**Background**

Farmers and small forestry contractors load logs from the roadside with their own tractors. They need a log crane that mounts on a tractor's crane frame or a forestry trailer, and that one person works from a standing place on the crane. The maker is a farm-machinery fabricator.

**Goals**

- Reach 8 m from the slewing axis, and lift 475 kg there, including whatever holds and turns the logs.
- Slew through a full turn with 13 kNm.
- Open 1.1 m for a bundle, yet hold a single 80 mm log.
- Stand at least 2.9 m wide on level ground, and still find support on ground 300 mm lower.
- A released control stops its motion, and one blow stops everything. A burst hose must not drop the arm.
- Give light for work after dark.

**Constraints**

- 120 cranes a year; a middle-priced product.
- The carrier offers two stool tops, 40 mm thick, 870 mm above the ground. Each has four M20 holes on a 120 mm square, and the squares' centres are 520 mm apart. The stools end 43 mm ahead of the front holes; the space beyond is free.
- The tractor gives a standard six-spline power take-off at up to 540 rpm, 25 kW and 12 V. Its own hydraulics cannot be counted on.
- Road width at most 2.55 m; fitted mass at most 1,700 kg.
- The operator's floor and step each carry 1,200 N.
- It lives outdoors in rain and mud. Surfaces that wear must be replaceable.
- The shop cuts gear teeth up to module 6. Forging dies and press tools do not pay at this volume.

## Design

**What 475 kg at 8 m asks of the arm**

The load alone makes 475 × 9.81 × 8.0 = 37 kNm at the column. I estimate the arm at 520 kg with its centre 3.5 m out, which adds 18 kNm. Column, slew bearings and base therefore work at about 55 kNm. Slewing adds 13 kNm about the vertical, enough to carry this load round on a carrier that leans 13° (13/55). When the jib hangs, the same torque twists the boom.

**Dividing 8 m so that it folds**

Two fixed links would be simplest, but behind a 3,745 mm boom the jib would have to be 4,270 mm long. Folded back, it would run into the column. I make the jib 3,020 mm to its tip pin and put a 1,250 mm telescope in it. Drawn in, it folds short of the column; run out, it reaches 8.01 m.

All three tubes are S355. The load alone gives:

- **Boom, 200 × 120 × 10 mm:** 32 kNm where the crank plates end, or 109 MPa.
- **Jib, 150 × 100 × 6 mm:** 17 kNm past the heel plates, or 155 MPa.
- **Extension, 120 × 80 × 6 mm:** 7.2 kNm at the jib's mouth, or 106 MPa.

**Lift and knuckle cylinders**

The supply works at 200 bar. A 100 mm lift cylinder in front of the column pushes with 157 kN on 0.48 m near level, which is 75 kNm against the 55 needed. With the arm straight at 45° the figures are 48 against 39.

The jib has to swing 165°. A cylinder pinned straight to it would keep only 0.13 of its pin's radius as a lever at both ends: 36 mm, or 4 kNm, where the jib needs 23. A rocker and a link between cylinder and jib solve this. The 95 mm cylinder holds the jib by pulling, with 110 kN, and gives 29.5 kNm with the jib straight.

Pushing is the stronger side. At 200 bar it would put about 335 MPa into the jib tube, close to yield. A port relief at 140 bar keeps it to 235 MPa. The price is that the rated load folds only some 35° past plumb under a level boom while the telescope is run out.

The telescope's 40 mm cylinder pushes with 25 kN and pulls with 12.8 kN, against about 5 kN of hanging load plus friction.

**A full turn with ten hoses through the middle**

A slewing ring with a worm would turn endlessly, but the ten oil lines to the column would then need a rotary union. A full turn is enough, so I use racks and a pinion, and the hoses twist inside an 80 mm bore.

One rack would need a 113 mm piston and would push 167 kN sideways on the column's bearings. Two racks on opposite sides form a couple. Each has 80 mm pistons: at 185 bar, 93 kN × 78 mm × 2, less a tenth for friction, is 13 kNm.

Each mesh carries 83 kN. With the shop's largest module, 6, and a 72 mm face, the root stress is 83,300/(72 × 6 × 0.5), about 390 MPa. Pinion and racks are therefore of 42CrMo4. The racks travel 504 mm for 370°, which makes the slew unit 1,460 mm wide.

The column's stub turns in two bronze bushes 232 mm apart. The 55 kNm becomes 237 kN on each, or 25 MPa on the smaller.

Housing, flange and both rack barrels are one sand casting in steel. Welded barrels would put seams at the crossings, in the path of the tooth forces; a casting blends them with a 10 mm radius. One pattern is affordable at 120 a year. Eight M20 screws of class 10.9 hold the flange. The worst takes 4 × 55/(8 × 0.31) = 89 kN, below its preload of about 125 kN.

**Standing on soft and uneven ground**

The base is a box of two 12 mm plates, closed by folded covers, with sole plates for the carrier's bolts. Each leg swings on a 40 mm pin and is pushed down by an 80 mm cylinder: 100 kN on 154 mm.

The rated lift over the side puts about 28 kNm on one leg: 55 kNm/1.40 m × 0.72 m. A load-holding valve with a 380 bar relief holds 191 kN, or 29 kNm. Beyond that the leg yields and the carrier's wheels take the rest. The relief protects the barrel, which sees 223 MPa at 380 bar, but the margin against tipping is too thin. The legs need the lift cylinder's 100 mm barrel, which holds 298 kN, or 46 kNm; their rods, pins and lugs, and the legs' tubes, must be recalculated for it. The model that follows still lacks this and the remedies for whatever else the check below calls missed; all of them must be in it before release.

**Grapple and rotator**

The rotator is bought, with endless turning and 735 Nm. One 70 mm cylinder moves both jaws, and two guide bars make them close together. Grapple and rotator weigh 89 kg, which leaves 386 kg for the logs.

**Oil, controls and light**

The crane brings its own tank and pump. A 1:3.5 gearbox on the power take-off drives a 25 cm³ pump, giving 47 l/min and 16 kW at 540 rpm. Eight spring-centred spools serve eight motions from four levers, and a knob dumps the pump's flow. Burst valves sit on the lift cylinder's lower port and on both ports of the knuckle and telescope cylinders. Two 18 W lamps stand in guards on the column.

**How the pieces are made**

The steelwork is mostly laser-cut plate and sawn tube, MAG welded, which needs no dies. Pins are turned 42CrMo4; at the main pivots they run in greased, replaceable bronze bushes. The telescope slides on polyamide pads; shims suit them to the tubes as rolled and take up wear.

**Assembly and service**

Legs go on the base first. The racks are slid into the housing at mid-travel, the column is lowered between them and retained from below, then the slew tubes are screwed on. Six flange screws enter from below, into nuts slid in under the barrels; two enter from above. Boom, jib, linkage and grapple follow, then tank, pump, valve and the platform's floor. The telescope's front pads and side pads come out at the jib's mouth.

**Check against the brief**

- **Reach:** met, 8.01 m.
- **475 kg at full reach:** met by calculation, with 75 kNm of lift against 55 and 29.5 at the knuckle against 23, to be proof-tested. Over the side it waits for the larger leg cylinders. There is a limit nearer in: with the boom at its steepest, 74.5°, and the jib level and run out, the lift cylinder gives only 22 kNm, where the load alone needs 24. The operator must lower the boom or fold the jib there.
- **Slewing:** 370° is met. The 13 kNm isn't shown, as it rests on a guessed tenth for friction; if a test finds less, the 185 bar limit must rise. The teeth's flank pressure, and fatigue in teeth and welds, must be worked out. The weak spot is the boom's crank, which is pierced for hoses. With the jib hanging I estimate 340 MPa at the holes' edges in a 10 mm back plate, close to yield. The plate is therefore 15 mm thick, for 340 × 10/15 = 227 MPa; strain gauges must confirm it. It is set in to leave room for its outer welds, and ends against the root pin's boss.
- **Grapple:** met for the bundle, 1.27 m open against 1.1. Closed, an estimated 72 mm should hold the 80 mm log; to be tested, and the jaws reshaped if it slips.
- **Stance:** met, 3.22 m over the flat soles on level ground.
- **Ground 300 mm lower:** missed until the larger leg cylinders are worked out. The feet reach the ground, but stand tilted on their outer ends, and the stance shrinks to about 2.7 m. The cylinder's lever falls to 119 mm, so the 80 mm cylinder holds only 23 kNm there, against about 28 for the rated lift over the side; a 100 mm one would hold 35.
- **Road width:** met, 2.41 m with the legs up.
- **Mass:** specified at 1,363 kg fitted. My tally of the pieces is nearer 1,440 kg dry, because I use thick S355 instead of thinner high-yield plate. To be weighed; even the tally leaves 260 kg under the 1,700 for hoses and some 59 l of oil in the tank.
- **Stopping and burst hoses:** a released control and a burst hose are provided for, to be tested; the stop at one blow is missed. If a spool jams open, the arm sinks on although the knob has dumped the pump's flow. Load-holding valves with built-in reliefs, otherwise opened only by pump pressure, must replace the burst valves and guard the slew lines too; their spools must vent the lines when centred, or trapped pressure could keep the valves open. The relief on the knuckle's folding side must stay at 140 bar, and the room for the telescope's valves inside the jib is still to be checked.
- **Floor and step, 1,200 N each:** with the load on an outer corner, floor arms of 8 mm would reach about 305 MPa, against a yield of 355. That is too close under a person, so the arms are 12 mm thick, for 305 × 8/12 = 203 MPa. The step's links and M8 bolts must still be worked out. Floor and step are to be load-tested.
- **Carrier's bolts, power take-off and 12 V:** the holes, the six-spline stub and the 12 V lamps match, and the power is met; 16 kW of 25. Straight ahead, the arm pulls each rear bolt with 55 × 0.163/(4 × (0.163² + 0.043²)) = 79 kN about the stools' edge; the bolts' class and preload must be settled for it.
- **Light:** met, by two 18 W lamps.
- **Rain and mud:** paint, zinc, rod wipers and weep holes are provided; how long the coatings last isn't shown, and needs a weathering test.
- **Replaceable wear surfaces:** met at the main pivots, the slewing bearings, the telescope's slides, the platform's hinges and the rotator's eye, whose bush is ordered with it. Missed at the slewing pinion, whose teeth are cut in the column's welded stub and must move to a separate ring; at the telescope cylinder's pins and the step's hinges, which have no bushes, and at the jaws' blades and the feet, which are welded on and also carry load. A bush would leave the telescope cylinder's eyes only 2 mm of steel at their welds, so larger eyes must be fitted into the tubes. The step's M8 bolts need sleeves for the links to turn on. Blades and feet need wear strips on short welds that can be ground off and renewed: the blades' must clear each other where the jaws cross, and the feet's, which raise the foot's plate, must be worked out with the new legs.
- **Price:** not costed; this must be done before release.

design.py (build123d, millimetres) builds the pieces and their assembly, and ends with product, the parts list, where each made piece names the folder of its shop programs. Its other words: bodies: what moves as one, the first standing still; joins: how the copies of a body hold; joints: a tree, each at 0 in the pose drawn; stops: copies that meet at the end of a range; loops: pins that close a linkage; couples: gears, screws, belts and cables; cables: drawn only; order: each copy with the way it comes from, and how far; show: about six seconds of the product at work; stands: false if it is held, hung or bolted down; mounted: what a wall, door or bench holds; part_of: the larger machine; carries: the load of its use; yearly: how many are made in a year; spec: the ratings, loads, sizes and flows of such a product; drives: what moves each axis; tools: tool points with their payload. Part 1 of 6:

FILE: design.py
"""Hydraulic forestry log crane, 8 m reach, with stabiliser base, oil tank, platform, rotator and grapple."""
from collections import namedtuple
from math import acos, asin, atan2, cos, degrees, hypot, pi, radians, sin, sqrt, tan

from build123d import *


Round = namedtuple("Round", "x y r")  # in an outline: an arc about this centre
Via = namedtuple("Via", "x y")  # in an outline: a point on the arc between two corners


def turned(point, angle, about=(0, 0)):
    """A point of a link that stands at that angle on its pivot."""
    c, s = cos(radians(angle)), sin(radians(angle))
    return about[0] + point[0] * c - point[1] * s, about[1] + point[0] * s + point[1] * c


def span(a, b):
    return hypot(b[0] - a[0], b[1] - a[1])


def heading(a, b):
    return degrees(atan2(b[1] - a[1], b[0] - a[0]))


def seen_from(point, origin, angle):
    return turned((point[0] - origin[0], point[1] - origin[1]), -angle)


# Fits and stock
RUN = 0.08  # a pin is this much under its bore
SLIP = 0.3  # a cut hole is this much over the boss that is welded into it
BREAK = 1  # lead-in chamfer
PRESS = 0.05  # a bush is this much over its seat
WEEP = 10  # lets the rain out at the foot of a hollow that is open above
LAND, LEAD_IN = 1, 3.5  # root face of a bevel that is welded through; length of the 16 degree lead-in for a seal
CLEAR = {8: 9, 10: 11, 12: 13.5, 16: 17.5, 20: 22}  # clearance holes
M8, M10, M12, M16, M20, M24, M30, M36 = 8, 10, 12, 16, 20, 24, 30, 36
PORT, PORT_PITCH, STUD, PORT_DEPTH = 16, 1.5, 12, 13.5  # hydraulic ports and stud ends, ISO 9974 M16x1.5
PORT_BOSS_D, PORT_BOSS_H, PORT_SPIGOT, PORT_WAY = 24, 20, 12, 9
HOSE, THIN_HOSE, PRESSURE_HOSE, RETURN_HOSE, SUCTION_HOSE, LEAD = 17, 14, 20, 26, 32, 6  # outside diameters; the hoses are DN 10, 8, 12, 19 and 25

# Pins, flags and bushes
ROOT_PIN, MAIN_PIN, SMALL_PIN, TIP_PIN, HINGE_PIN = 50, 40, 35, 25, 20
FLAG_T = 8
FLAGS = {ROOT_PIN: (40, 46, 18), MAIN_PIN: (38, 46, 16), SMALL_PIN: (32, 42, 16), TIP_PIN: (23, 44, 17)}  # radius, screw distance, tail radius
NIPPLE, NIPPLE_PITCH, GREASE_WAY = 8, 1, 4  # DIN 71412 M8x1
GREASE_REACH, OUTLET_TURN = 80, 90  # a pin's outlet lies this far from its flag at most, and this far round from the flag's tail
EYE_REACH, EYE_PINS = 104, {"Lift base pin": 210, "Knuckle rod pin": OUTLET_TURN}  # these are drilled on into the bush of a cylinder's eye, and open on a side that bends little
BUSHES = {ROOT_PIN: (60, 50), MAIN_PIN: (48, 40), SMALL_PIN: (39, 30), TIP_PIN: (32, 25), HINGE_PIN: (26, 20)}  # ISO 4379: outside, length; bored E6, they are H8 when pressed in
BOSS_D, LINK_BOSS_D, ROOT_BOSS_D, JAW_BOSS_D, JAW_SHOULDER_D = 70, 76, 85, 50, 60
EYE_W = 50
EYE_GAP = EYE_W / 2 + 1  # half the gap that takes a cylinder's eye
EYES = {ROOT_PIN: (90, 38), SMALL_PIN: (64, 25), TIP_PIN: (45, 18)}  # outside, centre to the flat

# Base frame; outlines across the machine are (distance from the middle, height). Heights count from just under the feet
FRAME_IN, FRAME_T = 60, 12
FLANGE_Z, FLANGE_D, FLANGE_T, FLANGE_PCD, FLANGE_BOLTS = 1450, 360, 25, 310, 8
FRAME_TOP = (165, FLANGE_Z - FLANGE_T)
FRAME_ARCH, EAR_R = (250, 860), 58
HEAD_RING_D, HEAD_RING_WALL, HEAD_RING_Z = 230, 15, 1360  # a ring under the flange bridges the plates' notch, and stands on the covers
FRAME_WINDOW, SOCKET_Z = (0, 1130, 110, 90), 1000  # way for the hoses, and the 12 V socket
LEG_PIVOT, LEG_BASE, LEG_ROD = (680, 558), (724, 730), (1340, 134)
SLOPE = heading(FRAME_TOP, LEG_PIVOT) + degrees(asin(EAR_R / span(FRAME_TOP, LEG_PIVOT)))
SKIN_T, SLOPE_T, COVER_SUNK, COVER_TO = 8, 15, 12, 905
BELLY = [(-575, 590), (-245, 878), (245, 878), (575, 590)]
LUG_T, LUG_R, LUG_FROM = 15, 42, 600
GUSSET_IN, GUSSET_T, GUSSET_FOOT, GUSSET_OUT = 62, 15, 1200, 162
BRACKET_IN, BRACKET_T, BRACKET_TOP, BRACKET_LOW, BRACKET_TOE = 235, 20, 1390, 1225, 40
STRIP_FROM, STRIP_TO, STRIP_T = 225, 285, 12
SOLE_Z, SOLE_T, SOLE_X, SOLE_Y = 885, 25, -290, (170, 352)
SOLE_BOLTS = [(x, y) for x in (-235, -115) for y in (200, 320)]  # all stand clear of the tank, with room for a 42 mm socket
CHASSIS_T = 40  # the top of the carrier's stool under a sole plate; the stool ends at the frame's rear face
PUMP_X, PUMP_Z, PUMP_PLATE_T, PUMP_BOLTS = 40, 760, 10, 110
PTO_GUARD_D, PTO_GUARD_WALL, PTO_GUARD_L = 194, 3, 110

# Legs
LEG_ANGLE, LEG_RANGE = -36, (-30, 92)  # the feet lie flat on the ground with the sole plates 870 above it, and reach 400 further down
LEG_H, LEG_W, LEG_WALL, LEG_CORNER, LEG_DROP = 90, 100, 12.5, 19, 71
LEG_MITRE = -22  # between the cheeks, the tube's back runs up to the pivot's boss and is welded to it
LEG_FROM = sqrt((BOSS_D / 2) ** 2 - (LEG_DROP - LEG_H / 2) ** 2) - LEG_H / 2 * tan(radians(LEG_MITRE))
LEG_WEEP = 25  # from the foot, along the tube's underside
CHEEK_T = 8
LEG_CHEEK = [Round(0, 0, 55), (35, -102, 40), (290, -106), (290, -68), (150, -45, 60)]
CHEEK_SLOT, CHEEK_SLOT_L, CHEEK_SLOT_W = (215, -83), 100, 12  # for a slot weld
FOOT_T, FOOT_W, FOOT_Z, FOOT_FROM, FOOT_TO, FOOT_LIP, FOOT_RISE, FOOT_CORNER = 10, 345, 15, 1185, 1620, 72, 32, 50
FOOT_TOP = FOOT_Z + FOOT_T
RIB_T, RIB_L, RIB_H, RIB_FROM, RIB_SPLAY = 10, 180, 70, 1430, 20
LEG_END = (LEG_PIVOT[1] - FOOT_TOP - LEG_DROP * cos(radians(LEG_ANGLE))) / sin(radians(-LEG_ANGLE))

# Tank
TANK_FRONT, TANK_BACK, TANK_W, TANK_Z, TANK_TOP = -560, -270, 458, 930, 1397
TANK_T, LID_T = 4, 8
TANK_BOLT_Y, TANK_BOLT_Z, TANK_EYE_Y = 263, (1040, 1310), 180
FILLER_AT, FILTER_AT, FILTER_HOLE, FILTER_BOLTS = (-465, 135), (-475, -115), 66, 90
TANK_PORT, TANK_PORT_PITCH, DRAIN, TANK_BOSS_H = 33, 2, 22, 18
SUCTION_AT, DRAIN_AT = (-330, 90), (-400, 160)
GAUGE_Z, GAUGE_BOLTS, GAUGE_PAD_T = 1300, 110, 10

# Platform and valve bank; outlines along the machine are (x, height)
BEAM, BEAM_WALL, BEAM_X, BEAM_Z, BEAM_END = 60, 4, -207, 1195, 830
DECK_Y, DECK_IN, DECK_T, ARM_T, SHEET_T = 589, 224, 8, 12, 3
DECK_HINGE, DECK_FOLD, DECK_BOSS, HINGE_HOLE = (-272, 485), 92, 40, HINGE_PIN + SLIP
RAIL, RAIL_X, RAIL_Z = 40, -217, 570
BACK_PANEL = [(-226, RAIL_Z + RAIL / 2), (-226, 868), (-203, 917), (-203, BEAM_Z - BEAM / 2)]
PANEL_RIB_Y, BUFFER_Y, BUFFER_Z, BUFFER_L = -50, 126, 1075, 40
PANEL_HOLE_Y, PANEL_HOLE_Z, PANEL_SLOT = (-190, 115), 1134, (-163, 1112, 30)
FLOOR_FROM, FLOOR_TO, FLOOR_TOP, FLOOR_H = -608, -168, 5, 36  # from the hinge
FLOOR_ARM = [(FLOOR_FROM, FLOOR_TOP - FLOOR_H), (-165, FLOOR_TOP - FLOOR_H, 60), (-80, -18, 80), Round(0, 0, 30), (68, 35, 15), (68, 65), (42, 65),
             (12, 28, 30), (-70, 24, 100), (FLOOR_TO, FLOOR_TOP), (FLOOR_FROM, FLOOR_TOP)]
TIE_AT, TIE_D = (-72, 0), 16
STEP_X, STEP_TOP, STEP_PITCH, STEP_LINK, STEP_ANGLE = (-796, -479), (730, 455), 45, 210, -66
STEP_T, STEP_LINK_W, TREAD_W, STEP_STOP_D = 6, 28, 80, 12
STEP_STOP = turned((34, -(STEP_LINK_W + STEP_STOP_D) / 2), STEP_ANGLE)  # the peg that a link rests on
TRAY_T, TRAY_Z, TRAY_FROM, TRAY_BACK, TRAY_LIP, TRAY_RIM = 4, 1150, 365, -62, 1254, 26
TRAY_END = [(-240, 1160), (-150, 1135, 20), (-115, 1135, 20), (-65, 1190, 5), (-115, 1205), (-115, 1285, 8), (-160, 1285, 8), (-160, 1215, 6),
            (-176, 1215, 6), (-176, 1330, 12), (-213, 1330, 12), (-213, 1232, 8), (-240, 1232)]
VALVE_X, VALVE_Y, VALVE_L, VALVE_W, VALVE_H = -115, -586, 420, 100, 140
VALVE_BOLTS = [(x, y) for x in (-15, 30) for y in (-185, 185)]
LEVER_Y, FORK_LEVER_Y, LEVER_H, LEVER_LEAN, LEVER_FORK = (41, 0), (171, -122), 175, 8, 70
SECTION_PITCH, SECTIONS = 40, 8

# Slew unit
SLEW_RANGE, SLEW_BAR = 185, 185  # degrees each way; the valve limits the slew to this pressure
HOUSING_D, HOUSING_FOOT_D, HOUSING_PILOT, HOUSING_TOP, HOUSING_ROOM = 220, 248, 200, 1752, 180
HOUSING_FLANGE_T, NUT_SEAT_D, NUT_SEAT_STEP, BLEND_R, DRAFT = 32, 268, 6, 10, 1.2
RACK_X, RACK_Z = 85, 1580
RACK_BARREL_D, RACK_BARREL_L = 134, 270
MOUTH_DEPTH, THREAD_L, THREAD_PITCH, NOSE_SEAL = 34, 27, 2, (85.4, 2.4)  # the slew tubes are screwed in, M95x2, until their noses bear
SLEW_BORE, SLEW_TUBE_D, SLEW_END, SLEW_CAP_T, SLEW_PORT = 80, 95, 730, 14, 675
MODULE, TEETH, SHIFT, PRESSURE_ANGLE, BACKLASH, FACE = 6, 26, 0.5, 25, 0.4, 72  # 83 kN a mesh, 390 MPa at the root
PITCH_R, PITCH = MODULE * TEETH / 2, pi * MODULE
RACK_D, RACK_L, RACK_GAPS = 72, 635, 31
DATUM_R = PITCH_R + SHIFT * MODULE
RACK_TIP = RACK_X - DATUM_R + MODULE  # from the rack's axis
SLEW_PISTON_L, SHANK_D, SHANK_L, STUD_L = 72, 50, 68, 15
CUSHION_L, CUSHION_D, CUSHION_LAND, CUSHION_RING = 42, 72, 12, (69, 4.2)  # the waist and the ring of the piston's nose
CUSHION_BAR, CUSHION_VALVE_L, CUSHION_WAY = 220, 26, 6
PAD_L, PAD_ARC, PAD_SCREW_L, PAD_PEG = 50, 120, 25, 3
UPPER_D, UPPER_SEAT, UPPER_Z, UPPER_L, UPPER_SEAL = 180, 185, 1660, 80, 200  # wrapped bush, ISO 3547
LOWER_D, LOWER_SEAT, LOWER_L, LOWER_SEAL, SEAL_H = 120, 125, 80, 140, 12  # wrapped bush, ISO 3547
JOURNAL_PLAY, RUN_OUT = 0.25, 5
THRUST_Z, THRUST_T, THRUST_D, THRUST_SEAT_H, ROOM_Z = 1510, 5, 160, 12, 1536
NECK_D, STUB_BORE, STUB_FLARE, STUB_FLARE_L, STUB_SPIGOT, STUB_SPIGOT_L = 145, 80, 102, 90, 117, 15
NECK_R, SHOULDER_R, PINION_R, COLLAR_R = 14, 3, 0.8, 5  # the stub's fillets
COVER_D, COVER_T, COVER_PCD, GASKET_T = 190, 20, 165, 1
KEEPER_D, KEEPER_T, KEEPER_PCD, RING_SCREWS = 145, 12, 100, 6
STUB_Z = FLANGE_Z - FLANGE_T - GASKET_T - COVER_T - 1
OIL_PLUG_Y, OIL_PLUG_Z, OIL_PLUG_SEAT, UPPER_NIPPLE_Z = 115, 1610, 26, UPPER_Z + UPPER_L / 2
CRADLE_X, CRADLE_W, CRADLE_Z, CRADLE_H, CRADLE_Y, CRADLE_L = 165, 90, 1612, 80, 110, 115

# Column; outlines are (x, height)
COLUMN, COLUMN_WALL, COLUMN_CORNER, COLUMN_FOOT, COLUMN_TOP = 150, 16, 24, 1755, 2645
COLLAR_Z, BUTT_Z, ROOT_GAP = 1780, 1880, 1.5  # the stub's square head is the column up to the butt weld, which plates and lugs bridge
COLUMN_Z, COLUMN_BEVEL, STUB_TOP = BUTT_Z + ROOT_GAP, COLUMN_WALL - LAND, BUTT_Z + STUB_SPIGOT_L
COLUMN_PLATE_W, COLUMN_PLATE_Z, COLUMN_PLATE_T = 134, (1800, 2220), 6
ROOT, LIFT_BASE = (0, 2715), (198, 1757)
FORK_T, LIFT_LUG_T, LIFT_LUG_IN = 20, 20, COLUMN / 2 + COLUMN_PLATE_T
FORK = [Round(*ROOT, 72), (-72, 2560, 100), (-12, 2340, 8), (12, 2340, 8), (72, 2560, 100)]
LIFT_LUG = [(30, 1802, 10), (76, 1786, 40), Round(*LIFT_BASE, 58), (172, 1835, 60), (166, 1915, 80), (62, 2055, 10), (30, 2055, 10)]
SHELF_Z, SHELF_X, SHELF_Y = 2322, -152, (-67, 117)
SHELF_PORTS = [(x, -47 + 36 * k) for x in (-98, -131) for k in range(5)]
HOSE_HOLE_X, HOSE_HOLE_Z, HOSE_HOLE_D = -14, (1950, 2050), 70
HOSE_COVER_X, HOSE_COVER_Z, HOSE_COVER_L, HOSE_COVER_H = (-55, 29), 1815, 400, 46
LAMP_X, LAMP_W, LAMP_Z, LAMP_H, LAMP_OUT, LAMP_T = 32, 92, 2510, 144, 172, 4
LAMP_CREASE, LAMP_DROP, LAMP_BEND = 102, 14, 6  # the guard's roof falls toward its outer end
LAMP_GUARD = [(0, 0), (LAMP_OUT, 0), (LAMP_OUT, LAMP_H - LAMP_DROP), (LAMP_CREASE, LAMP_H), (0, LAMP_H)]
LAMP_BOX_AT, LAMP_WAY, LAMP_WAY_D = (-40, 2585), (-20, 2585), 16

# Main boom; outlines are (along, up) from its root pin
BOOM_ANGLE, LIFT_RANGE = 2.5, (-22, 72)
BOOM_H, BOOM_W, BOOM_WALL, BOOM_CORNER, BOOM_Y = 200, 120, 10, 16, 192
BOOM_FROM, BOOM_TO, BOOM_MITRE = 240, 3490, -43
LIFT_ROD, KNUCKLE_BASE, ROCKER_PIVOT, KNUCKLE = (530, 34), (2400, 378), (3540, 205), (3745, 215)
CRANK_T, CRANK_R, CRANK_TOP, CRANK_THROAT, PLUG_WELD, PLUG_WELD_D = 10, 60, (238, 300), (285, 85), (746, 194), 16
CRANK = [Round(0, 0, CRANK_R), (*CRANK_THROAT, 120), (410, 85, 120), Round(*LIFT_ROD, 52), (620, 104, 70), (760, 110, 100), (1080, 185, 10),
         (1080, 215, 10), (620, 300, 200), (*CRANK_TOP, 10)]
LIFT_EAR_T = 12
LIFT_EAR = [Round(*LIFT_ROD, 52), (620, 104, 70), (725, 150, 10), (725, 192, 10), (330, 162, 10), (330, 125, 10), (410, 85, 60)]
BACK_ANGLE = heading((0, 0), CRANK_TOP) - degrees(asin(CRANK_R / hypot(*CRANK_TOP)))
THROAT_ANGLE = heading((0, 0), CRANK_THROAT) + degrees(asin(CRANK_R / hypot(*CRANK_THROAT)))
BACK_TO, BACK_Y, BACK_T, THROAT_FROM, THROAT_TO, THROAT_Y = 366, 39, 15, 20, 276, -52  # back and throat box the crank in against twisting; the throat is welded to the tube's underside
BACK_FROM = sqrt((ROOT_BOSS_D / 2) ** 2 - BACK_Y ** 2)  # the back ends against the root pin's boss
HATCH_X, HATCH_L, HATCH_W, HATCH_T = 210, 250, 108, 6
HATCH_PORTS = [(HATCH_X + 41 * (k - 1.5), z) for z in (-18, 18) for k in range(4)]
HATCH_WAY = 27  # under the hatch, each hose and its bulkhead nut have a hole of their own
HATCH_SCREWS = [(HATCH_X + x, z) for x in (-105, 105) for z in (-38, 38)]
NOSE_T, DOUBLER_T, NOSE_R = (COLUMN - BOOM_W) / 2, FORK_T, 54  # the knuckle's fork takes the same pin and boss as the column's
NOSE_BOX, NOSE_BOX_WALL, NOSE_BOX_CORNER = 80, 10, 15  # a cross tube closes the nose against twisting
NOSE_END = ROCKER_PIVOT[0] + BOSS_D / 2 + NOSE_BOX
NOSE = [(3260, 195, 8), (3380, 154, 60), (NOSE_END, 154, 8), (NOSE_END, 274, 8), (3430, 282, 60), (3260, 235, 8)]
NOSE_DOUBLER = [(3450, 154, 12), Round(*KNUCKLE, NOSE_R), (3450, 264, 12)]
KNUCKLE_LUG_T = 12
KNUCKLE_LUG = [Round(*KNUCKLE_BASE, 52), (2450, 180, 20), (2510, 180, 20), (2570, 275, 20)]
SKID_FROM, SKID_TO, SKID_T, SKID_H = 2560, 3575, 6, 62
BOOM_HOSE_HOLES, GROMMET_HOLE = [(2790, 185), (2860, 185)], 32  # a hose's made-up end passes; its grommet is slit
STRAP_FROM, STRAP_TAPER, STRAP_TO, STRAP_T = 245, 600, 720, 6

# Knuckle linkage
JIB_ANGLE, KNUCKLE_RANGE = -138.7, (-31.3, 133.7)
FOLD_BAR = 140  # the port relief on the knuckle cylinder's piston side: folding gives 30 kNm at most, as pulling does
ROCKER_L, LINK_L, LINK_T, LINK_IN, ROCKER_R = 350, 417, 12, 64, 45
ROCKER_IN = BOOM_W / 2 + NOSE_T + DOUBLER_T + 1
LINK_WEB_FROM, LINK_WEB_TO, LINK_WEB_Y = 110, 280, 24
LINK_BUSH = EYE_GAP + 3 + BUSHES[ROOT_PIN][1]  # the link's bushes lie close to the rod's eye

# Jib and extension; outlines are (along, out) from the knuckle pin
JIB_H, JIB_W, JIB_WALL, JIB_CORNER, JIB_Y, JIB_FROM, JIB_TO = 150, 100, 6, 12, 243, 20, 2760
HEEL, TELE_BASE, TIP, TELE_STROKE = (-72, 270), (408, 265), (3020, 110), 1250
HEEL_T, HEEL_R, HEEL_THROAT, HEEL_PLUG_WELD = 12, 60, (165, 178), (96, 278)
HEEL_PLATE = [Round(0, 0, HEEL_R), (*HEEL_THROAT, 60), (300, 190, 80), (564, 232, 10), (564, 262, 10), (440, 304, 100), Round(*HEEL, 45)]
HEEL_ANGLE = heading((0, 0), HEEL_THROAT) + degrees(asin(HEEL_R / hypot(*HEEL_THROAT)))
HEEL_WEB_T, HEEL_BEVEL, HEEL_BACK_TOP = 10, 60, (JIB_FROM + 15, JIB_Y - JIB_H / 2)  # two webs box the heel in, from its boss to the jib's underside
HEEL_WEB_IN = ROOT_BOSS_D / 2 - HEEL_WEB_T
HEEL_WEB_FROM = sqrt((ROOT_BOSS_D / 2) ** 2 - HEEL_WEB_IN ** 2)
HEEL_BACK_ANGLE = heading((0, 0), HEEL_BACK_TOP) - degrees(asin(ROOT_BOSS_D / 2 / hypot(*HEEL_BACK_TOP)))
COLLAR_L, COLLAR_WALL, FRONT_PAD_X = 80, 12, 2720  # four plates, welded round the jib's mouth
SLIDE_H, SLIDE_W, SLIDE_WALL, SLIDE_FROM, SLIDE_TO = 120, 80, 6, 520, 2900
PAD_PLAY, BUTTON_D, BUTTON_SPIGOT, REAR_PAD_X, PAD_SCREWS = 0.35, 50, 30, 570, 32
PLUG, PLUG_HEAD_D, PLUG_HEAD_T, SIDE_PAD_D = 42, 52, 4, 40
THICK_PAD = (JIB_H - SLIDE_H) / 2 - JIB_WALL - PAD_PLAY
THIN_PAD = (JIB_W - SLIDE_W) / 2 - JIB_WALL - PAD_PLAY
SHIM_T, SIDE_SHIM_T = 2, 1.5  # shims under the pads are chosen to suit the tubes as rolled, and take up wear
EXTENSION_GROOVE, KEEPER_SCREW_L = 21, 12  # a set screw in the rod's eye stands in a groove of the extension's pin
TIP_T = 10
TIP_PLATE = [Round(*TIP, 38), (2812, 415, 20), (2784, 420, 5), (2777, 452, 10), (2722, 502, 10), (2697, 497, 8), (2695, 400, 20), (2745, 345, 20),
             (2825, 325, 10), (2825, 285, 10), (2790, 270, 10), (2790, 198, 10), (2872, 186, 30)]
TIP_WEB_AT, TIP_WEB_ANGLE, TIP_WEB_L = (2903, 174), -34, 70
GUIDE_AT, GUIDE_ANGLE, GUIDE_L, GUIDE_H, GUIDE_T = (2750, 428), -9.5, 600, 28, 4
HOSE_KEEPER = (2718, 478)  # a bolt in a tube keeps the hoses in their guide
PIPE_D, PIPE_WALL, PIPE_FROM, PIPE_TO, PIPE_Z = 12, 1.5, 78, 2545, (-42, -14, 14, 42)
CLAMP_X, CLAMP_L, CLAMP_W, CLAMP_H, CLAMP_T, CLAMP_FOOT_T = [110 + 600 * k for k in range(5)], 30, 108, 9, 4, 10

# Hanger, rotator and grapple; the grapple's outlines are (across, up), the head's from its top and each jaw's from its own pivot
HANGER_L, HANGER_T, HANGER_W, HANGER_IN, HANGER_SPLAY = 147, 10, 60, 37, 25
ROTATOR_L, ROTATOR_D, ROTATOR_SHAFT, ROTATOR_BODY = 308, 150, 49, (-188, -43)  # 49 mm shaft of the 3 t class
ROTATOR_NIPPLES = [(x, y) for x in (-16, 16) for y in (92, 124)]
SOCKET_D, SOCKET_H, SOCKET_PIN = 76, 57, 28
HEAD_T, HEAD_OUT, HEAD_FLAT, HEAD_SHOULDER, HEAD_LOW, HOOD = 8, 130, 55, -78, -250, (-105, 135)
OUTER_PIVOT, INNER_PIVOT, JAW_RANGE = (-255, -210), (255, -130), (-28, 81)
JAW_T, OUTER_IN, INNER_IN, HUB_IN, BAR_IN = 10, 110, 88, 77, 64
JAW_LEVER, JAW_CRANK, JAW_TUBE, JAW_TUBE_D = (51, 112), (35, -105), (150, -150), 36
OUTER_JAW = [Round(*JAW_LEVER, 32), (-20, 58, 80), (-118, -36), Via(-200, -241), (-56, -543), (-48, -535), Via(-121, -280), (30, -55), (62, 20, 60)]
JAW_TIP = (60, -624)
INNER_JAW = [Round(0, 0, 40), (-38, -82, 40), (45, -160), Via(160, -360), (53, -616), JAW_TIP, Via(242, -340), (155, -100)]
BLADE_W, BLADE_LAND, BLADE_CORNER, OUTER_BLADE, INNER_BLADE = 80, 3, 22, (-25, -537, 150), (53, -616, 40)  # edge and slope
HEAD_BELLY, HOOD_HOLES, JAW_TIE = (-120, 30), (96, 64), (48, -20)
BAR_BOSS = (62, 92)  # from the middle
BAR_WAIST, CRANK_BOSS_D, GUIDE_COLLAR = (-19, 9), 45, 6  # the bars pass under the cylinder's base eye
LINK_NIPPLE, BAR_NIPPLE, HUB_GREASE = 43, 83, 106  # from the middle
JAW_EYES, EYE_NIPPLE = (HUB_IN - 1, BAR_BOSS[0] - 1), 135  # half the width of the cylinder's base and rod eye, which load their shafts near the plates

# Cylinders
Ram = namedtuple("Ram", "name bore outside rod stud pin start stroke piston closed collar")
LIFT_RAM = Ram("Lift", 100, 120, 50, M30, ROOT_PIN, 74, 611, 56, 870, 8)
KNUCKLE_RAM = Ram("Knuckle", 95, 110, 45, M30, ROOT_PIN, 104, 561, 72, 884, 0)
LEG_RAM = Ram("Leg", 80, 95, 40, M24, SMALL_PIN, 72, 311, 56, 615, 0)
JAW_RAM = Ram("Jaw", 70, 82, 40, M24, SMALL_PIN, 46, 201, 56, 412, 0)
TELE_RAM = Ram("Telescope", 40, 50, 28, M12, TIP_PIN, 40, TELE_STROKE, 56, 1456, 8)
CAP_T, CAP_SPIGOT, GLAND_L, GLAND_FLANGE, GLAND_THREAD, GLAND_NOSE = 14, 6, 60, 10, 22, 16
SKIRT, NUT_ROOM, SEAL_L, O_CORD, BACK_UP_T = 26, 32, 18, 3, 1.4
WIPER_ROOM, WIPER_MOUTH, WIPER_Z, WIPER_L, WIPER_H = 8, 5.5, 3, 5, 8  # ISO 6195 type A: groove and retaining bore over the rod; the groove's place and length, and the wiper's
LEG_HOLD_BAR = 380  # the relief in a leg's load-holding valve
STUDS = {M12: (1.75, 20), M24: (3, 54), M30: (2, 66)}  # pitch, and room for the socket
PISTON_PLAY, ROD_PLAY, DRAWN_PLAY = 0.16, 0.12, 0.5  # in the telescope's drawn tube the guide rings centre the piston
EYE_FACE, EYE_NUT_W, EYE_STUD_L, EYE_PITCH = 64, 52, 30, 2  # the knuckle cylinder holds the jib by pulling, so its eyes are screwed on, M36x2
TELE_SPLAY, TELE_PIPE_FROM, PIPE_SEAT, STAY_T, STAYS = 15, 32, 30, 6, (450, 900)  # a steel pipe brings the telescope's rod-side port back to its base
TELE_LEAD_IN = (1.6, 2.75)  # 30 degrees, ground on the rod that is too long for the lathe
GUARD_OFF, GUARD_T, GUARD_W, GUARD_L, GUARD_SCREWS = 78, 6, 84, 810, 28


def barrel_end(ram):
    return ram.start + CAP_SPIGOT + ram.stroke + ram.piston + GLAND_L - ram.collar


def ports(ram):
    return ram.start + CAP_SPIGOT + 18, barrel_end(ram) + ram.collar - GLAND_L + 8


def gland_thread(ram):
    """Diameter and pitch."""
    return ram.bore + 4, 2 if ram.bore > 50 else 1.5


def gland_seat(ram):
    return barrel_end(ram) + ram.collar - GLAND_THREAD - 5


def eye_bevel(ram):
    return ram.rod // 6


def piston_groove(bore):
    return bore - (10 if bore > 50 else 6)


def rod_groove(rod):
    return rod + (8 if rod > 30 else 5)


def eye_face(ram):
    return EYE_FACE if ram is KNUCKLE_RAM else EYES[ram.pin][1]


def port_turns(ram):
    return (-TELE_SPLAY, TELE_SPLAY) if ram is TELE_RAM else (0, 0)


def rod_length(ram):
    return ram.closed - eye_face(ram) - ram.start - CAP_SPIGOT - ram.piston


def weld_bevel(outside, bore):
    """A tube is welded through to its cap, whose spigot backs the root."""
    return (outside - bore) / 2 - LAND


def flag_screw(pin, d, angle):
    return turned((FLAGS[d][1], 0), angle, pin)


# Where the flags' tails point, on the plate that each is screwed to
ROOT_FLAG, LIFT_BASE_FLAG, LIFT_ROD_FLAG, KNUCKLE_BASE_FLAG, KNUCKLE_FLAG, TIP_FLAG = 90, 135, 150, -35, 195, 136
LEG_PIVOT_FLAG, LEG_BASE_FLAG, LEG_ROD_FLAG = 130, 170, -50


# ---------------------------------------------------------------- sketches and features

def outline(*nodes):
    """A face through corners (x, y) or (x, y, fillet), round Round centres and through Via points, listed anticlockwise."""
    stops = [n for n in nodes if not isinstance(n, Via)]
    vias = {id(a): b for a, b in zip(nodes, nodes[1:] + nodes[:1]) if isinstance(b, Via)}
    runs = []
    for a, b in zip(stops, stops[1:] + stops[:1]):
        ra, rb = (n.r if isinstance(n, Round) else 0 for n in (a, b))
        out = heading(a, b) - degrees(acos((ra - rb) / span(a, b)))
        runs.append([turned((ra, 0), out, a), turned((rb, 0), out, b), out + 90])
    with BuildSketch() as sketch:
        with BuildLine():
            for node, before, after in zip(stops, runs[-1:] + runs, runs):
                swing = (after[2] - before[2]) % 360
                if isinstance(node, Round):
                    ThreePointArc(before[1], turned((node.r, 0), before[2] - 90 + swing / 2, node), after[0])
                elif len(node) == 3:
                    swing = (swing + 180) % 360 - 180
                    back = node[2] * tan(radians(abs(swing) / 2))
                    before[1], after[0] = turned((-back, 0), before[2], node), turned((back, 0), after[2], node)
                    TangentArc(before[1], after[0], tangent=turned((1, 0), before[2]))
            for node, (start, end, _) in zip(stops, runs):
                ThreePointArc(start, tuple(vias[id(node)]), end) if id(node) in vias else Line(start, end)
        make_face()
    return sketch.sketch


def oblong(x0, x1, y0, y1, r=0):
    return outline(*[(x, y, r) if r else (x, y) for x, y in ((x0, y0), (x1, y0), (x1, y1), (x0, y1))])


def disc(d, bore=0):
    with BuildSketch() as sketch:
        Circle(d / 2)
        if bore:
            Circle(bore / 2, mode=Mode.SUBTRACT)
    return sketch.sketch


def hexagon(flats):
    with BuildSketch() as sketch:
        RegularPolygon(flats / 2, 6, major_radius=False)
    return sketch.sketch


def hollow_section(w, h, wall, r):
    with BuildSketch() as sketch:
        RectangleRounded(w, h, r)
        RectangleRounded(w - 2 * wall, h - 2 * wall, r - wall, mode=Mode.SUBTRACT)
    return sketch.sketch


def folded(path, t, r):
    """The section of a folded sheet: one face follows the path, the metal lies to its left; r is the inside radius."""
    ways = [heading(a, b) for a, b in zip(path, path[1:])]
    right, left = [], []
    for point, before, after in zip(path, ways[:1] + ways, ways + ways[-1:]):
        swing = (after - before + 180) % 360 - 180
        other = turned((0, t / cos(radians(swing / 2))), before + swing / 2, point)
        right.append((*point, r + t * (swing > 0)) if swing else point)
        left.append((*other, r + t * (swing < 0)) if swing else other)
    return outline(*right, *left[::-1])


def half_section(*steps):
    """The section of a turned piece about Z, through corners (diameter, z) or (diameter, z, chamfer)."""
    corners, points = [(s[0] / 2, s[1]) for s in steps], []
    for k, (step, corner) in enumerate(zip(steps, corners)):
        sides = corners[k - 1], corners[(k + 1) % len(corners)]
        points += [turned((step[2], 0), heading(corner, side), corner) for side in sides] if len(step) == 3 else [corner]
    with BuildSketch(Plane.XZ) as sketch:
        Polygon(*points, align=None)
    return sketch.sketch


def holes(d, *points):
    """Through holes along Z."""
    with Locations(*[tuple(p) for p in points]):
        Hole(d / 2)


def drilled(d, at, along, depth, point=False):
    """A hole from that place; a blind one ends in the drill's point."""
    tip = d / 2 / tan(radians(59)) * point
    plane = Plane(at, z_dir=along)
    revolve(plane * half_section((0, 0), (d, 0), (d, depth), (0, depth + tip)), Axis(at, along), mode=Mode.SUBTRACT)


def tapped(d, pitch, at, along, depth):
    """A blind thread, with the tap drill's hole three pitches deeper."""
    drilled(d, at, along, depth)
    drilled(d - pitch, at, along, depth + 3 * pitch, point=True)


def circle_of(count, d, start=0):
    return [turned((d / 2, 0), start + 360 * k / count) for k in range(count)]


def square_of(pitch):
    return [(x * pitch / 2, y * pitch / 2) for x in (1, -1) for y in (1, -1)]


def plain_plate(x0, x1, width, t):
    """A rectangular plate, symmetric across."""
    with BuildPart() as p:
        extrude(oblong(x0, x1, -width / 2, width / 2), t)
    return p.part


def boss(d, bore, z0, z1):
    with BuildPart() as p:
        revolve(half_section((bore, z0, BREAK), (d, z0, BREAK), (d, z1, BREAK), (bore, z1, BREAK)), Axis.Z)
    return p.part


def greased_boss(d, bore, inner, outer, nipple):
    """From its outer face inward."""
    with BuildPart() as p:
        add(boss(d, bore, inner - outer, 0))
        drilled(NIPPLE, (-d / 2, 0, nipple - outer), (1, 0, 0), d / 2)
    return p.part


def ring(d, bore, z0, z1):
    with BuildPart() as p:
        extrude(Plane.XY.offset(z0) * disc(d, bore), z1 - z0)
    return p.part


# ---------------------------------------------------------------- base frame

def ring_reach(off):
    """How far out the head ring's outside lies, that far off its middle."""
    return sqrt((HEAD_RING_D / 2) ** 2 - off ** 2)


def on_slope(sunk, y=None, z=None):
    """The point at that distance from the middle, or at that height, of a line that far under the plates' sloping edge."""
    (y0, z0), rise = turned((0, -sunk), SLOPE, FRAME_TOP), tan(radians(SLOPE))
    return (y0 + (z - z0) / rise, z) if y is None else (y, z0 + (y - y0) * rise)


def make_frame_plate():
    (ax, ay), (px, py), (tx, ty), (wx, wy, ww, wh), nx, ny = FRAME_ARCH, LEG_PIVOT, FRAME_TOP, FRAME_WINDOW, ring_reach(FRAME_IN), HEAD_RING_Z
    with BuildPart() as p:
        extrude(outline((ax, ay, 60), Round(px, py, EAR_R), (tx, ty), (nx, ty), (nx, ny), (-nx, ny), (-nx, ty), (-tx, ty),
                        Round(-px, py, EAR_R), (-ax, ay, 60)), FRAME_T)
        sx, sy = flag_screw(LEG_PIVOT, MAIN_PIN, LEG_PIVOT_FLAG)
        holes(MAIN_PIN, (px, py), (-px, py))
        holes(M10, (sx, sy), (-sx, sy))
        holes(PORT, (0, SOCKET_Z))
        extrude(oblong(wx - ww / 2, wx + ww / 2, wy - wh / 2, wy + wh / 2, 30), FRAME_T, mode=Mode.SUBTRACT)
    return p.part


def make_frame_cover():  # its top is folded in under the head ring, which closes the frame's box
    path = [turned((COVER_TO, -COVER_SUNK), SLOPE, FRAME_TOP), on_slope(COVER_SUNK, z=HEAD_RING_Z), (GUSSET_IN, HEAD_RING_Z)]
    with BuildPart() as p:
        extrude(folded(path, SLOPE_T, 25), FRAME_IN, both=True)
    return p.part


def make_frame_belly():
    with BuildPart() as p:
        extrude(folded(BELLY, SKIN_T, 20), FRAME_IN, both=True)
        drilled(WEEP, (0, BELLY[1][1], 0), (0, 1, 0), SKIN_T)
    return p.part


def make_frame_diaphragm():  # inside the frame, it backs a bracket
    with BuildPart() as p:
        extrude(oblong(-FRAME_IN, FRAME_IN, BELLY[1][1] + SKIN_T, on_slope(COVER_SUNK + SLOPE_T, y=BRACKET_IN + BRACKET_T)[1]), BRACKET_T)
    return p.part


def make_frame_web():  # inside the frame, it backs two gussets
    with BuildPart() as p:
        extrude(oblong(-FRAME_IN, FRAME_IN, BELLY[1][1] + SKIN_T, HEAD_RING_Z - SLOPE_T), GUSSET_T)
    return p.part


def make_head_ring():
    return ring(HEAD_RING_D, HEAD_RING_D - 2 * HEAD_RING_WALL, HEAD_RING_Z, FRAME_TOP[1])


def make_slew_flange():
    with BuildPart() as p:
        extrude(disc(FLANGE_D, HOUSING_PILOT + SLIP), FLANGE_T)
        with PolarLocations(FLANGE_PCD / 2, FLANGE_BOLTS):
            Hole(CLEAR[M20] / 2)
    return p.part


def make_flange_gusset():  # it is notched round the head ring
    face, top, root = FRAME_IN + FRAME_T, FRAME_TOP[1], ring_reach(GUSSET_IN)
    with BuildPart() as p:
        extrude(outline((face, GUSSET_FOOT), (face + 15, GUSSET_FOOT), (GUSSET_OUT, top - 20), (GUSSET_OUT, top), (root, top), (root, HEAD_RING_Z), (face, HEAD_RING_Z)), GUSSET_T)
    return p.part


def make_frame_lug():
    pin = seen_from(LEG_BASE, FRAME_TOP, SLOPE)
    with BuildPart() as p:
        extrude(outline((LUG_FROM, -COVER_SUNK), (COVER_TO - 15, -COVER_SUNK), Round(*pin, LUG_R), (LUG_FROM, 0)), LUG_T)
        holes(SMALL_PIN, pin)
        holes(M10, flag_screw(pin, SMALL_PIN, LEG_BASE_FLAG - SLOPE))
    return p.part


def make_tank_bracket():
    front, back, low = TANK_BACK + TANK_T + STRIP_T, -FRAME_IN - FRAME_T, SOLE_Z + SOLE_T
    with BuildPart() as p:
        extrude(outline((front, low), (back, low), (back, BRACKET_LOW + BRACKET_TOE), (back - 4, BRACKET_LOW + BRACKET_TOE), (back - 16, BRACKET_LOW - BRACKET_TOE / 2, 20),
                        (front + 30, BRACKET_TOP, 30), (front, BRACKET_TOP)), BRACKET_T)
    return p.part


def make_tank_strip():
    with BuildPart() as p:
        extrude(oblong(STRIP_FROM, STRIP_TO, SOLE_Z + SOLE_T, BRACKET_TOP), STRIP_T)
        holes(M12, *[(TANK_BOLT_Y, z) for z in TANK_BOLT_Z])
    return p.part


def make_sole_plate():
    (y0, y1), back = SOLE_Y, -FRAME_IN - FRAME_T
    with BuildPart() as p:
        extrude(outline((SOLE_X, y0, 15), (back, y0), (back, y1), (SOLE_X, y1, 15)), SOLE_T)
        holes(CLEAR[M20], *SOLE_BOLTS)
    return p.part


def make_pump_plate():
    half, top = PTO_GUARD_D / 2 + 6, BELLY[1][1] - PUMP_Z
    with BuildPart() as p:
        extrude(outline((-half, -half, 20), (half, -half, 20), (half, top), (-half, top)), PUMP_PLATE_T)
        holes(70, (0, 0))
        with GridLocations(PUMP_BOLTS, PUMP_BOLTS, 2, 2):
            Hole(CLEAR[M12] / 2)
    return p.part


def make_shaft_guard():  # it covers the stub and the drive shaft's yoke
    return ring(PTO_GUARD_D, PTO_GUARD_D - 2 * PTO_GUARD_WALL, -PTO_GUARD_L, 0)


# ---------------------------------------------------------------- legs

def make_leg_tube():
    rake = tan(radians(90 + LEG_ANGLE))
    with BuildPart() as p:
        extrude(hollow_section(LEG_H, LEG_W, LEG_WALL, LEG_CORNER), LEG_END + LEG_H)
        split(bisect_by=Plane((0, 0, LEG_FROM), z_dir=(-tan(radians(LEG_MITRE)), 0, 1)), keep=Keep.TOP)
        split(bisect_by=Plane((0, 0, LEG_END), z_dir=(-rake, 0, 1)), keep=Keep.BOTTOM)
        drilled(WEEP, (-LEG_H / 2, 0, LEG_END - LEG_H / 2 * rake - LEG_WEEP), (1, 0, 0), LEG_WALL)
    return p.part


def make_leg_cheek():
    with BuildPart() as p:
        extrude(outline(*LEG_CHEEK), CHEEK_T)
        holes(BOSS_D + SLIP, (0, 0))
        with BuildSketch():
            with Locations(CHEEK_SLOT):
                SlotOverall(CHEEK_SLOT_L, CHEEK_SLOT_W)
        extrude(amount=CHEEK_T, mode=Mode.SUBTRACT)
    return p.part


def make_pivot_boss():
    return boss(BOSS_D, BUSHES[MAIN_PIN][0], 1 - FRAME_IN, FRAME_IN - 1)


def make_foot():
    heel, toe = (FOOT_FROM, FOOT_Z), (FOOT_TO, FOOT_Z)
    with BuildPart() as p:
        extrude(folded([turned((-FOOT_LIP, 0), -FOOT_RISE, heel), heel, toe, turned((FOOT_LIP, 0), FOOT_RISE, toe)], FOOT_T, 2 * FOOT_T + 5), FOOT_W / 2, both=True)
        corners = p.edges().filter_by(lambda e: abs(e.length - FOOT_T) < 0.01 and e.center().Y > FOOT_TOP + FOOT_LIP / 4)
        fillet(corners, FOOT_CORNER)
    return p.part


def make_foot_lug():
    top = LEG_H / 2 - LEG_DROP
    toe = LEG_END + LEG_H / 2 * tan(radians(90 + LEG_ANGLE))
    with BuildPart() as p:
        extrude(outline(turned((toe - 160, top), LEG_ANGLE, LEG_PIVOT), turned((toe, top), LEG_ANGLE, LEG_PIVOT), (RIB_FROM, FOOT_TOP),
                        (RIB_FROM, FOOT_TOP + RIB_H), Round(*LEG_ROD, LUG_R)), LUG_T)
        holes(SMALL_PIN, LEG_ROD)
        holes(M10, flag_screw(LEG_ROD, SMALL_PIN, LEG_ROD_FLAG))
    return p.part


def make_foot_rib():
    with BuildPart() as p:
        extrude(outline((0, 0), (RIB_L, 0), (RIB_L, RIB_T), (0, RIB_H)), RIB_T)
    return p.part


# ---------------------------------------------------------------- tank

def make_tank_shell():
    half = TANK_W / 2
    with BuildPart() as p:
        extrude(Plane.XY.offset(TANK_Z + TANK_T) * folded([(TANK_BACK, half), (TANK_FRONT, half), (TANK_FRONT, -half), (TANK_BACK, -half)], TANK_T, 5),
                TANK_TOP - TANK_Z - TANK_T - LID_T)
        for way in (1, -1):
            drilled(CLEAR[M10], (TANK_FRONT, 0, GAUGE_Z + way * GAUGE_BOLTS / 2), (1, 0, 0), TANK_T)
    return p.part


def make_gauge_pad():
    with BuildPart() as p:
        extrude(oblong(-GAUGE_BOLTS / 2 - 18, GAUGE_BOLTS / 2 + 18, -18, 18, 8), GAUGE_PAD_T)
        holes(M10, (GAUGE_BOLTS / 2, 0), (-GAUGE_BOLTS / 2, 0))
    return p.part


def tank_plan():
    half = TANK_W / 2
    return outline((TANK_BACK, half), (TANK_FRONT, half, 5 + TANK_T), (TANK_FRONT, -half, 5 + TANK_T), (TANK_BACK, -half))


def make_tank_lid():
    with BuildPart() as p:
        extrude(tank_plan(), LID_T)
        holes(TANK_PORT + 1, FILLER_AT)
        holes(FILTER_HOLE, FILTER_AT)
        holes(M8, *[(FILTER_AT[0], FILTER_AT[1] + way * FILTER_BOLTS / 2) for way in (1, -1)])
    return p.part


def make_tank_floor():
    with BuildPart() as p:
        extrude(tank_plan(), TANK_T)
        holes(TANK_PORT + 1, SUCTION_AT)
        holes(DRAIN + 1, DRAIN_AT)
    return p.part


def make_tank_socket():
    return ring(50, TANK_PORT, 0, TANK_BOSS_H)


def make_drain_socket():
    return ring(36, DRAIN, 0, TANK_BOSS_H)


def make_tank_back():
    half, eye = STRIP_TO - 4, TANK_TOP + 28
    with BuildPart() as p:
        extrude(oblong(-half, half, TANK_Z, TANK_TOP, 10), TANK_T)
        for y in (TANK_EYE_Y, -TANK_EYE_Y):
            extrude(outline((y - 48, TANK_TOP), (y + 48, TANK_TOP), Round(y, eye, 28)), TANK_T)
            holes(28, (y, eye))
        holes(CLEAR[M12], *[(way * TANK_BOLT_Y, z) for way in (1, -1) for z in TANK_BOLT_Z])
    return p.part


# ---------------------------------------------------------------- platform

def make_platform_beam():
    with BuildPart() as p:
        extrude(Plane.XY.offset(BRACKET_IN + BRACKET_T) * hollow_section(BEAM, BEAM, BEAM_WALL, 2 * BEAM_WALL), BEAM_END - BRACKET_IN - BRACKET_T)
    return p.part


def make_platform_cheek():
    front, back, top = RAIL_X - RAIL / 2, RAIL_X + RAIL / 2, BEAM_Z - BEAM / 2
    with BuildPart() as p:
        extrude(outline((back, top), (front, top), (front, 590, 120), Round(*DECK_HINGE, 36), (back, 545, 120)), DECK_T)
        holes(HINGE_HOLE, DECK_HINGE)
    return p.part


def make_platform_rail():
    with BuildPart() as p:
        extrude(hollow_section(RAIL, RAIL, SHEET_T, 2 * SHEET_T), DECK_IN, both=True)
    return p.part


def make_hinge_bracket():
    low = RAIL_Z - RAIL / 2
    with BuildPart() as p:
        extrude(outline((RAIL_X + RAIL / 2, low), (RAIL_X - RAIL / 2 - 8, low), Round(*DECK_HINGE, 26)), DECK_T)
        holes(HINGE_HOLE, DECK_HINGE)
    return p.part


def make_back_panel():
    with BuildPart() as p:
        extrude(folded(BACK_PANEL, SHEET_T, 4), DECK_IN, both=True)
        for way in (1, -1):
            drilled(CLEAR[M8], (BACK_PANEL[-1][0], BUFFER_Z, way * BUFFER_Y), (-1, 0, 0), SHEET_T)
        with BuildSketch(Plane((BACK_PANEL[-1][0], 0, 0), x_dir=(0, 0, 1), z_dir=(-1, 0, 0))):
            with Locations([(y, PANEL_HOLE_Z) for y in PANEL_HOLE_Y]):
                Circle(CLEAR[M10] / 2)
            with Locations(PANEL_SLOT[:2]):
                SlotOverall(PANEL_SLOT[2], CLEAR[M8])
        extrude(amount=SHEET_T, mode=Mode.SUBTRACT)
    return p.part


def make_panel_rib():
    with BuildPart() as p:
        extrude(outline((0, 0), (0, 70), (-4, 70), (-14, 0)), TRAY_T)
    return p.part


def make_panel_gusset():
    """A rib across the hollow of the panel's step."""
    (low, high), slope = BACK_PANEL[1:3], heading(*BACK_PANEL[1:3])
    foot, top = turned((6, SHEET_T), slope, low), (high[0] - SHEET_T, high[1] + 30)
    hollow = turned((0, SHEET_T / cos(radians(45 - slope / 2))), 45 + slope / 2, high)
    with BuildPart() as p:
        extrude(outline(foot, (*hollow, 4), top, (top[0] - TRAY_T, top[1]), turned((0, TRAY_T), slope, foot)), TRAY_T)
    return p.part


def make_valve_tray():
    back = BEAM_X + BEAM / 2
    with BuildPart() as p:
        extrude(Plane.XY.offset(TRAY_FROM) * folded([(back - TRAY_RIM, TRAY_LIP), (back, TRAY_LIP), (back, TRAY_Z), (TRAY_BACK, TRAY_Z)], TRAY_T, 5), BEAM_END - TRAY_FROM)
        for x, y in VALVE_BOLTS:
            drilled(CLEAR[M8], (VALVE_X + x, TRAY_Z, -VALVE_Y - y), (0, 1, 0), TRAY_T)
    return p.part


def make_tray_end():
    with BuildPart() as p:
        extrude(outline(*TRAY_END), STEP_T)
    return p.part


def make_floor_arm():
    with BuildPart() as p:
        extrude(outline(*FLOOR_ARM), ARM_T)
        holes(HINGE_HOLE, (0, 0))
    return p.part


FLOOR_IN = DECK_IN - 1 - ARM_T


def make_floor_sheet():
    low = FLOOR_TOP - FLOOR_H
    with BuildPart() as p:
        extrude(folded([(FLOOR_TO, low), (FLOOR_TO, FLOOR_TOP), (FLOOR_FROM, FLOOR_TOP), (FLOOR_FROM, low)], SHEET_T, 4), FLOOR_IN, both=True)
    return p.part


def make_floor_tie():
    return ring(TIE_D, 0, -FLOOR_IN, FLOOR_IN)


def make_hinge_boss():
    return boss(38, BUSHES[HINGE_PIN][0], -DECK_BOSS, 0)


def make_step_lug():
    top = DECK_HINGE[1] + FLOOR_TOP - SHEET_T - STEP_TOP[1]
    with BuildPart() as p:
        extrude(outline(Round(*STEP_STOP, 14), (20, -16, 10), (STEP_PITCH + 16, -16, 10), (STEP_PITCH + 16, top), (-18, top)), STEP_T)
        holes(CLEAR[M8], (0, 0), (STEP_PITCH, 0))
        holes(STEP_STOP_D + SLIP, STEP_STOP)
    return p.part


def make_step_stop():
    return ring(STEP_STOP_D, 0, -STEP_T, DECK_T)


def make_step_link():
    with BuildPart() as p:
        with BuildSketch():
            SlotCenterPoint((STEP_LINK / 2, 0), (0, 0), STEP_LINK_W)
        extrude(amount=DECK_T)
        holes(CLEAR[M8], (0, 0), (STEP_LINK, 0))
    return p.part


def make_step_tread():
    length = STEP_X[1] - STEP_X[0]
    with BuildPart() as p:
        extrude(folded([(length, -14), (length, 34), (0, 34), (0, -14)], STEP_T, 10), TREAD_W / 2, both=True)
        for way in (1, -1):
            drilled(CLEAR[M8], (0, 0, way * STEP_PITCH / 2), (1, 0, 0), length)
    return p.part

# ---------------------------------------------------------------- slew unit

HOUSING_Z, HOUSING_NIPPLE = FLANGE_Z - FLANGE_T, 10  # DIN 71412 M10x1
NUT_SEAT_Z, MOUTH_Y = FLANGE_Z + HOUSING_FLANGE_T, RACK_BARREL_L / 2
HOUSING_FOOT_Z = NUT_SEAT_Z + NUT_SEAT_STEP + 1
NIPPLE_X = (HOUSING_D + (HOUSING_FOOT_D - HOUSING_D) * (HOUSING_TOP - UPPER_NIPPLE_Z + HOUSING_NIPPLE) / (HOUSING_TOP - HOUSING_FOOT_Z)) / 2


def rack_barrel_d(y):
    return RACK_BARREL_D - 2 * y * tan(radians(DRAFT))


def housing_body(*section, stock=0):
    """The turned shape of that section, with the two rack barrels blended into it. They taper both ways from the mould's parting."""
    end = MOUTH_Y + stock
    flank = Plane.XZ * outline((0, -end), (rack_barrel_d(end) / 2, -end), (RACK_BARREL_D / 2, 0, 300), (rack_barrel_d(end) / 2, end), (0, end))
    with BuildPart() as p:
        revolve(Plane.YZ * outline(*section), Axis.Z)
        for x, turn in ((RACK_X, 0), (-RACK_X, 180)):
            line = Pos(x, 0, RACK_Z) * Rot(-90, 0, turn)
            revolve(line * flank, line.z_axis)
        fillet(p.edges().filter_by(GeomType.BSPLINE), BLEND_R)
    return p.part


HOUSING_WALL = [(NUT_SEAT_D / 2, NUT_SEAT_Z + NUT_SEAT_STEP), (HOUSING_FOOT_D / 2, HOUSING_FOOT_Z, BLEND_R), (HOUSING_D / 2, HOUSING_TOP)]
THRUST_SEAT = THRUST_D + SLIP


def make_slew_housing():  # one steel casting with its flange and rack barrels; the bushes' seats and the racks' bores are cut after the cradle is welded on
    seal, pilot, rim = UPPER_Z + UPPER_L, HOUSING_PILOT / 2, FLANGE_D / 2
    with BuildPart() as p:
        add(housing_body((0, HOUSING_Z), (pilot, HOUSING_Z), (pilot, FLANGE_Z), (rim, FLANGE_Z), (rim, NUT_SEAT_Z), (NUT_SEAT_D / 2, NUT_SEAT_Z), *HOUSING_WALL, (0, HOUSING_TOP)))
        revolve(half_section((0, HOUSING_Z), (LOWER_SEAT + 2 * BREAK, HOUSING_Z), (LOWER_SEAT, HOUSING_Z + BREAK), (LOWER_SEAT, THRUST_Z), (THRUST_SEAT, THRUST_Z),
                             (THRUST_SEAT, THRUST_Z + THRUST_SEAT_H), (HOUSING_ROOM, ROOM_Z), (HOUSING_ROOM, UPPER_Z), (UPPER_SEAT + 2 * BREAK, UPPER_Z),
                             (UPPER_SEAT + 2 * BREAK, UPPER_Z + RUN_OUT), (UPPER_SEAT, UPPER_Z + RUN_OUT), (UPPER_SEAT, seal - BREAK),
                             (UPPER_SEAT + 2 * BREAK, seal), (UPPER_SEAL, seal), (UPPER_SEAL, HOUSING_TOP - BREAK), (UPPER_SEAL + 2 * BREAK, HOUSING_TOP), (0, HOUSING_TOP)),
                Axis.Z, mode=Mode.SUBTRACT)
        for way in (1, -1):
            drilled(SLEW_BORE, (way * RACK_X, -MOUTH_Y, RACK_Z), (0, 1, 0), RACK_BARREL_L)
            drilled(M12, (way * RACK_X, 0, RACK_Z), (way, 0, 0), RACK_BARREL_D)
            for end in (1, -1):
                drilled(SLEW_TUBE_D - THREAD_PITCH, (way * RACK_X, end * MOUTH_Y, RACK_Z), (0, -end, 0), MOUTH_DEPTH)
                drilled(SLEW_TUBE_D, (way * RACK_X, end * MOUTH_Y, RACK_Z), (0, -end, 0), THREAD_L)
        for x, y in circle_of(FLANGE_BOLTS, FLANGE_PCD):
            drilled(CLEAR[M20], (x, y, FLANGE_Z), (0, 0, 1), HOUSING_FLANGE_T)
        for x, y in circle_of(RING_SCREWS, COVER_PCD):
            tapped(M8, 1.25, (x, y, HOUSING_Z), (0, 0, 1), 17)
        drilled(OIL_PLUG_SEAT, (0, -OIL_PLUG_Y, OIL_PLUG_Z), (0, -1, 0), 20)
        drilled(PORT, (0, -OIL_PLUG_Y, OIL_PLUG_Z), (0, 1, 0), 40)
        drilled(HOUSING_NIPPLE, (-NIPPLE_X, 0, UPPER_NIPPLE_Z), (1, 0, 0), 30)
    return p.part


SLEW_TUBE_FROM = MOUTH_Y - MOUTH_DEPTH
TUBE_THREAD, TUBE_CREST = (MOUTH_Y - THREAD_L + 1, MOUTH_Y + 4), SLEW_TUBE_D - 0.1  # the tube is skimmed true to the crest of M95x2-6g
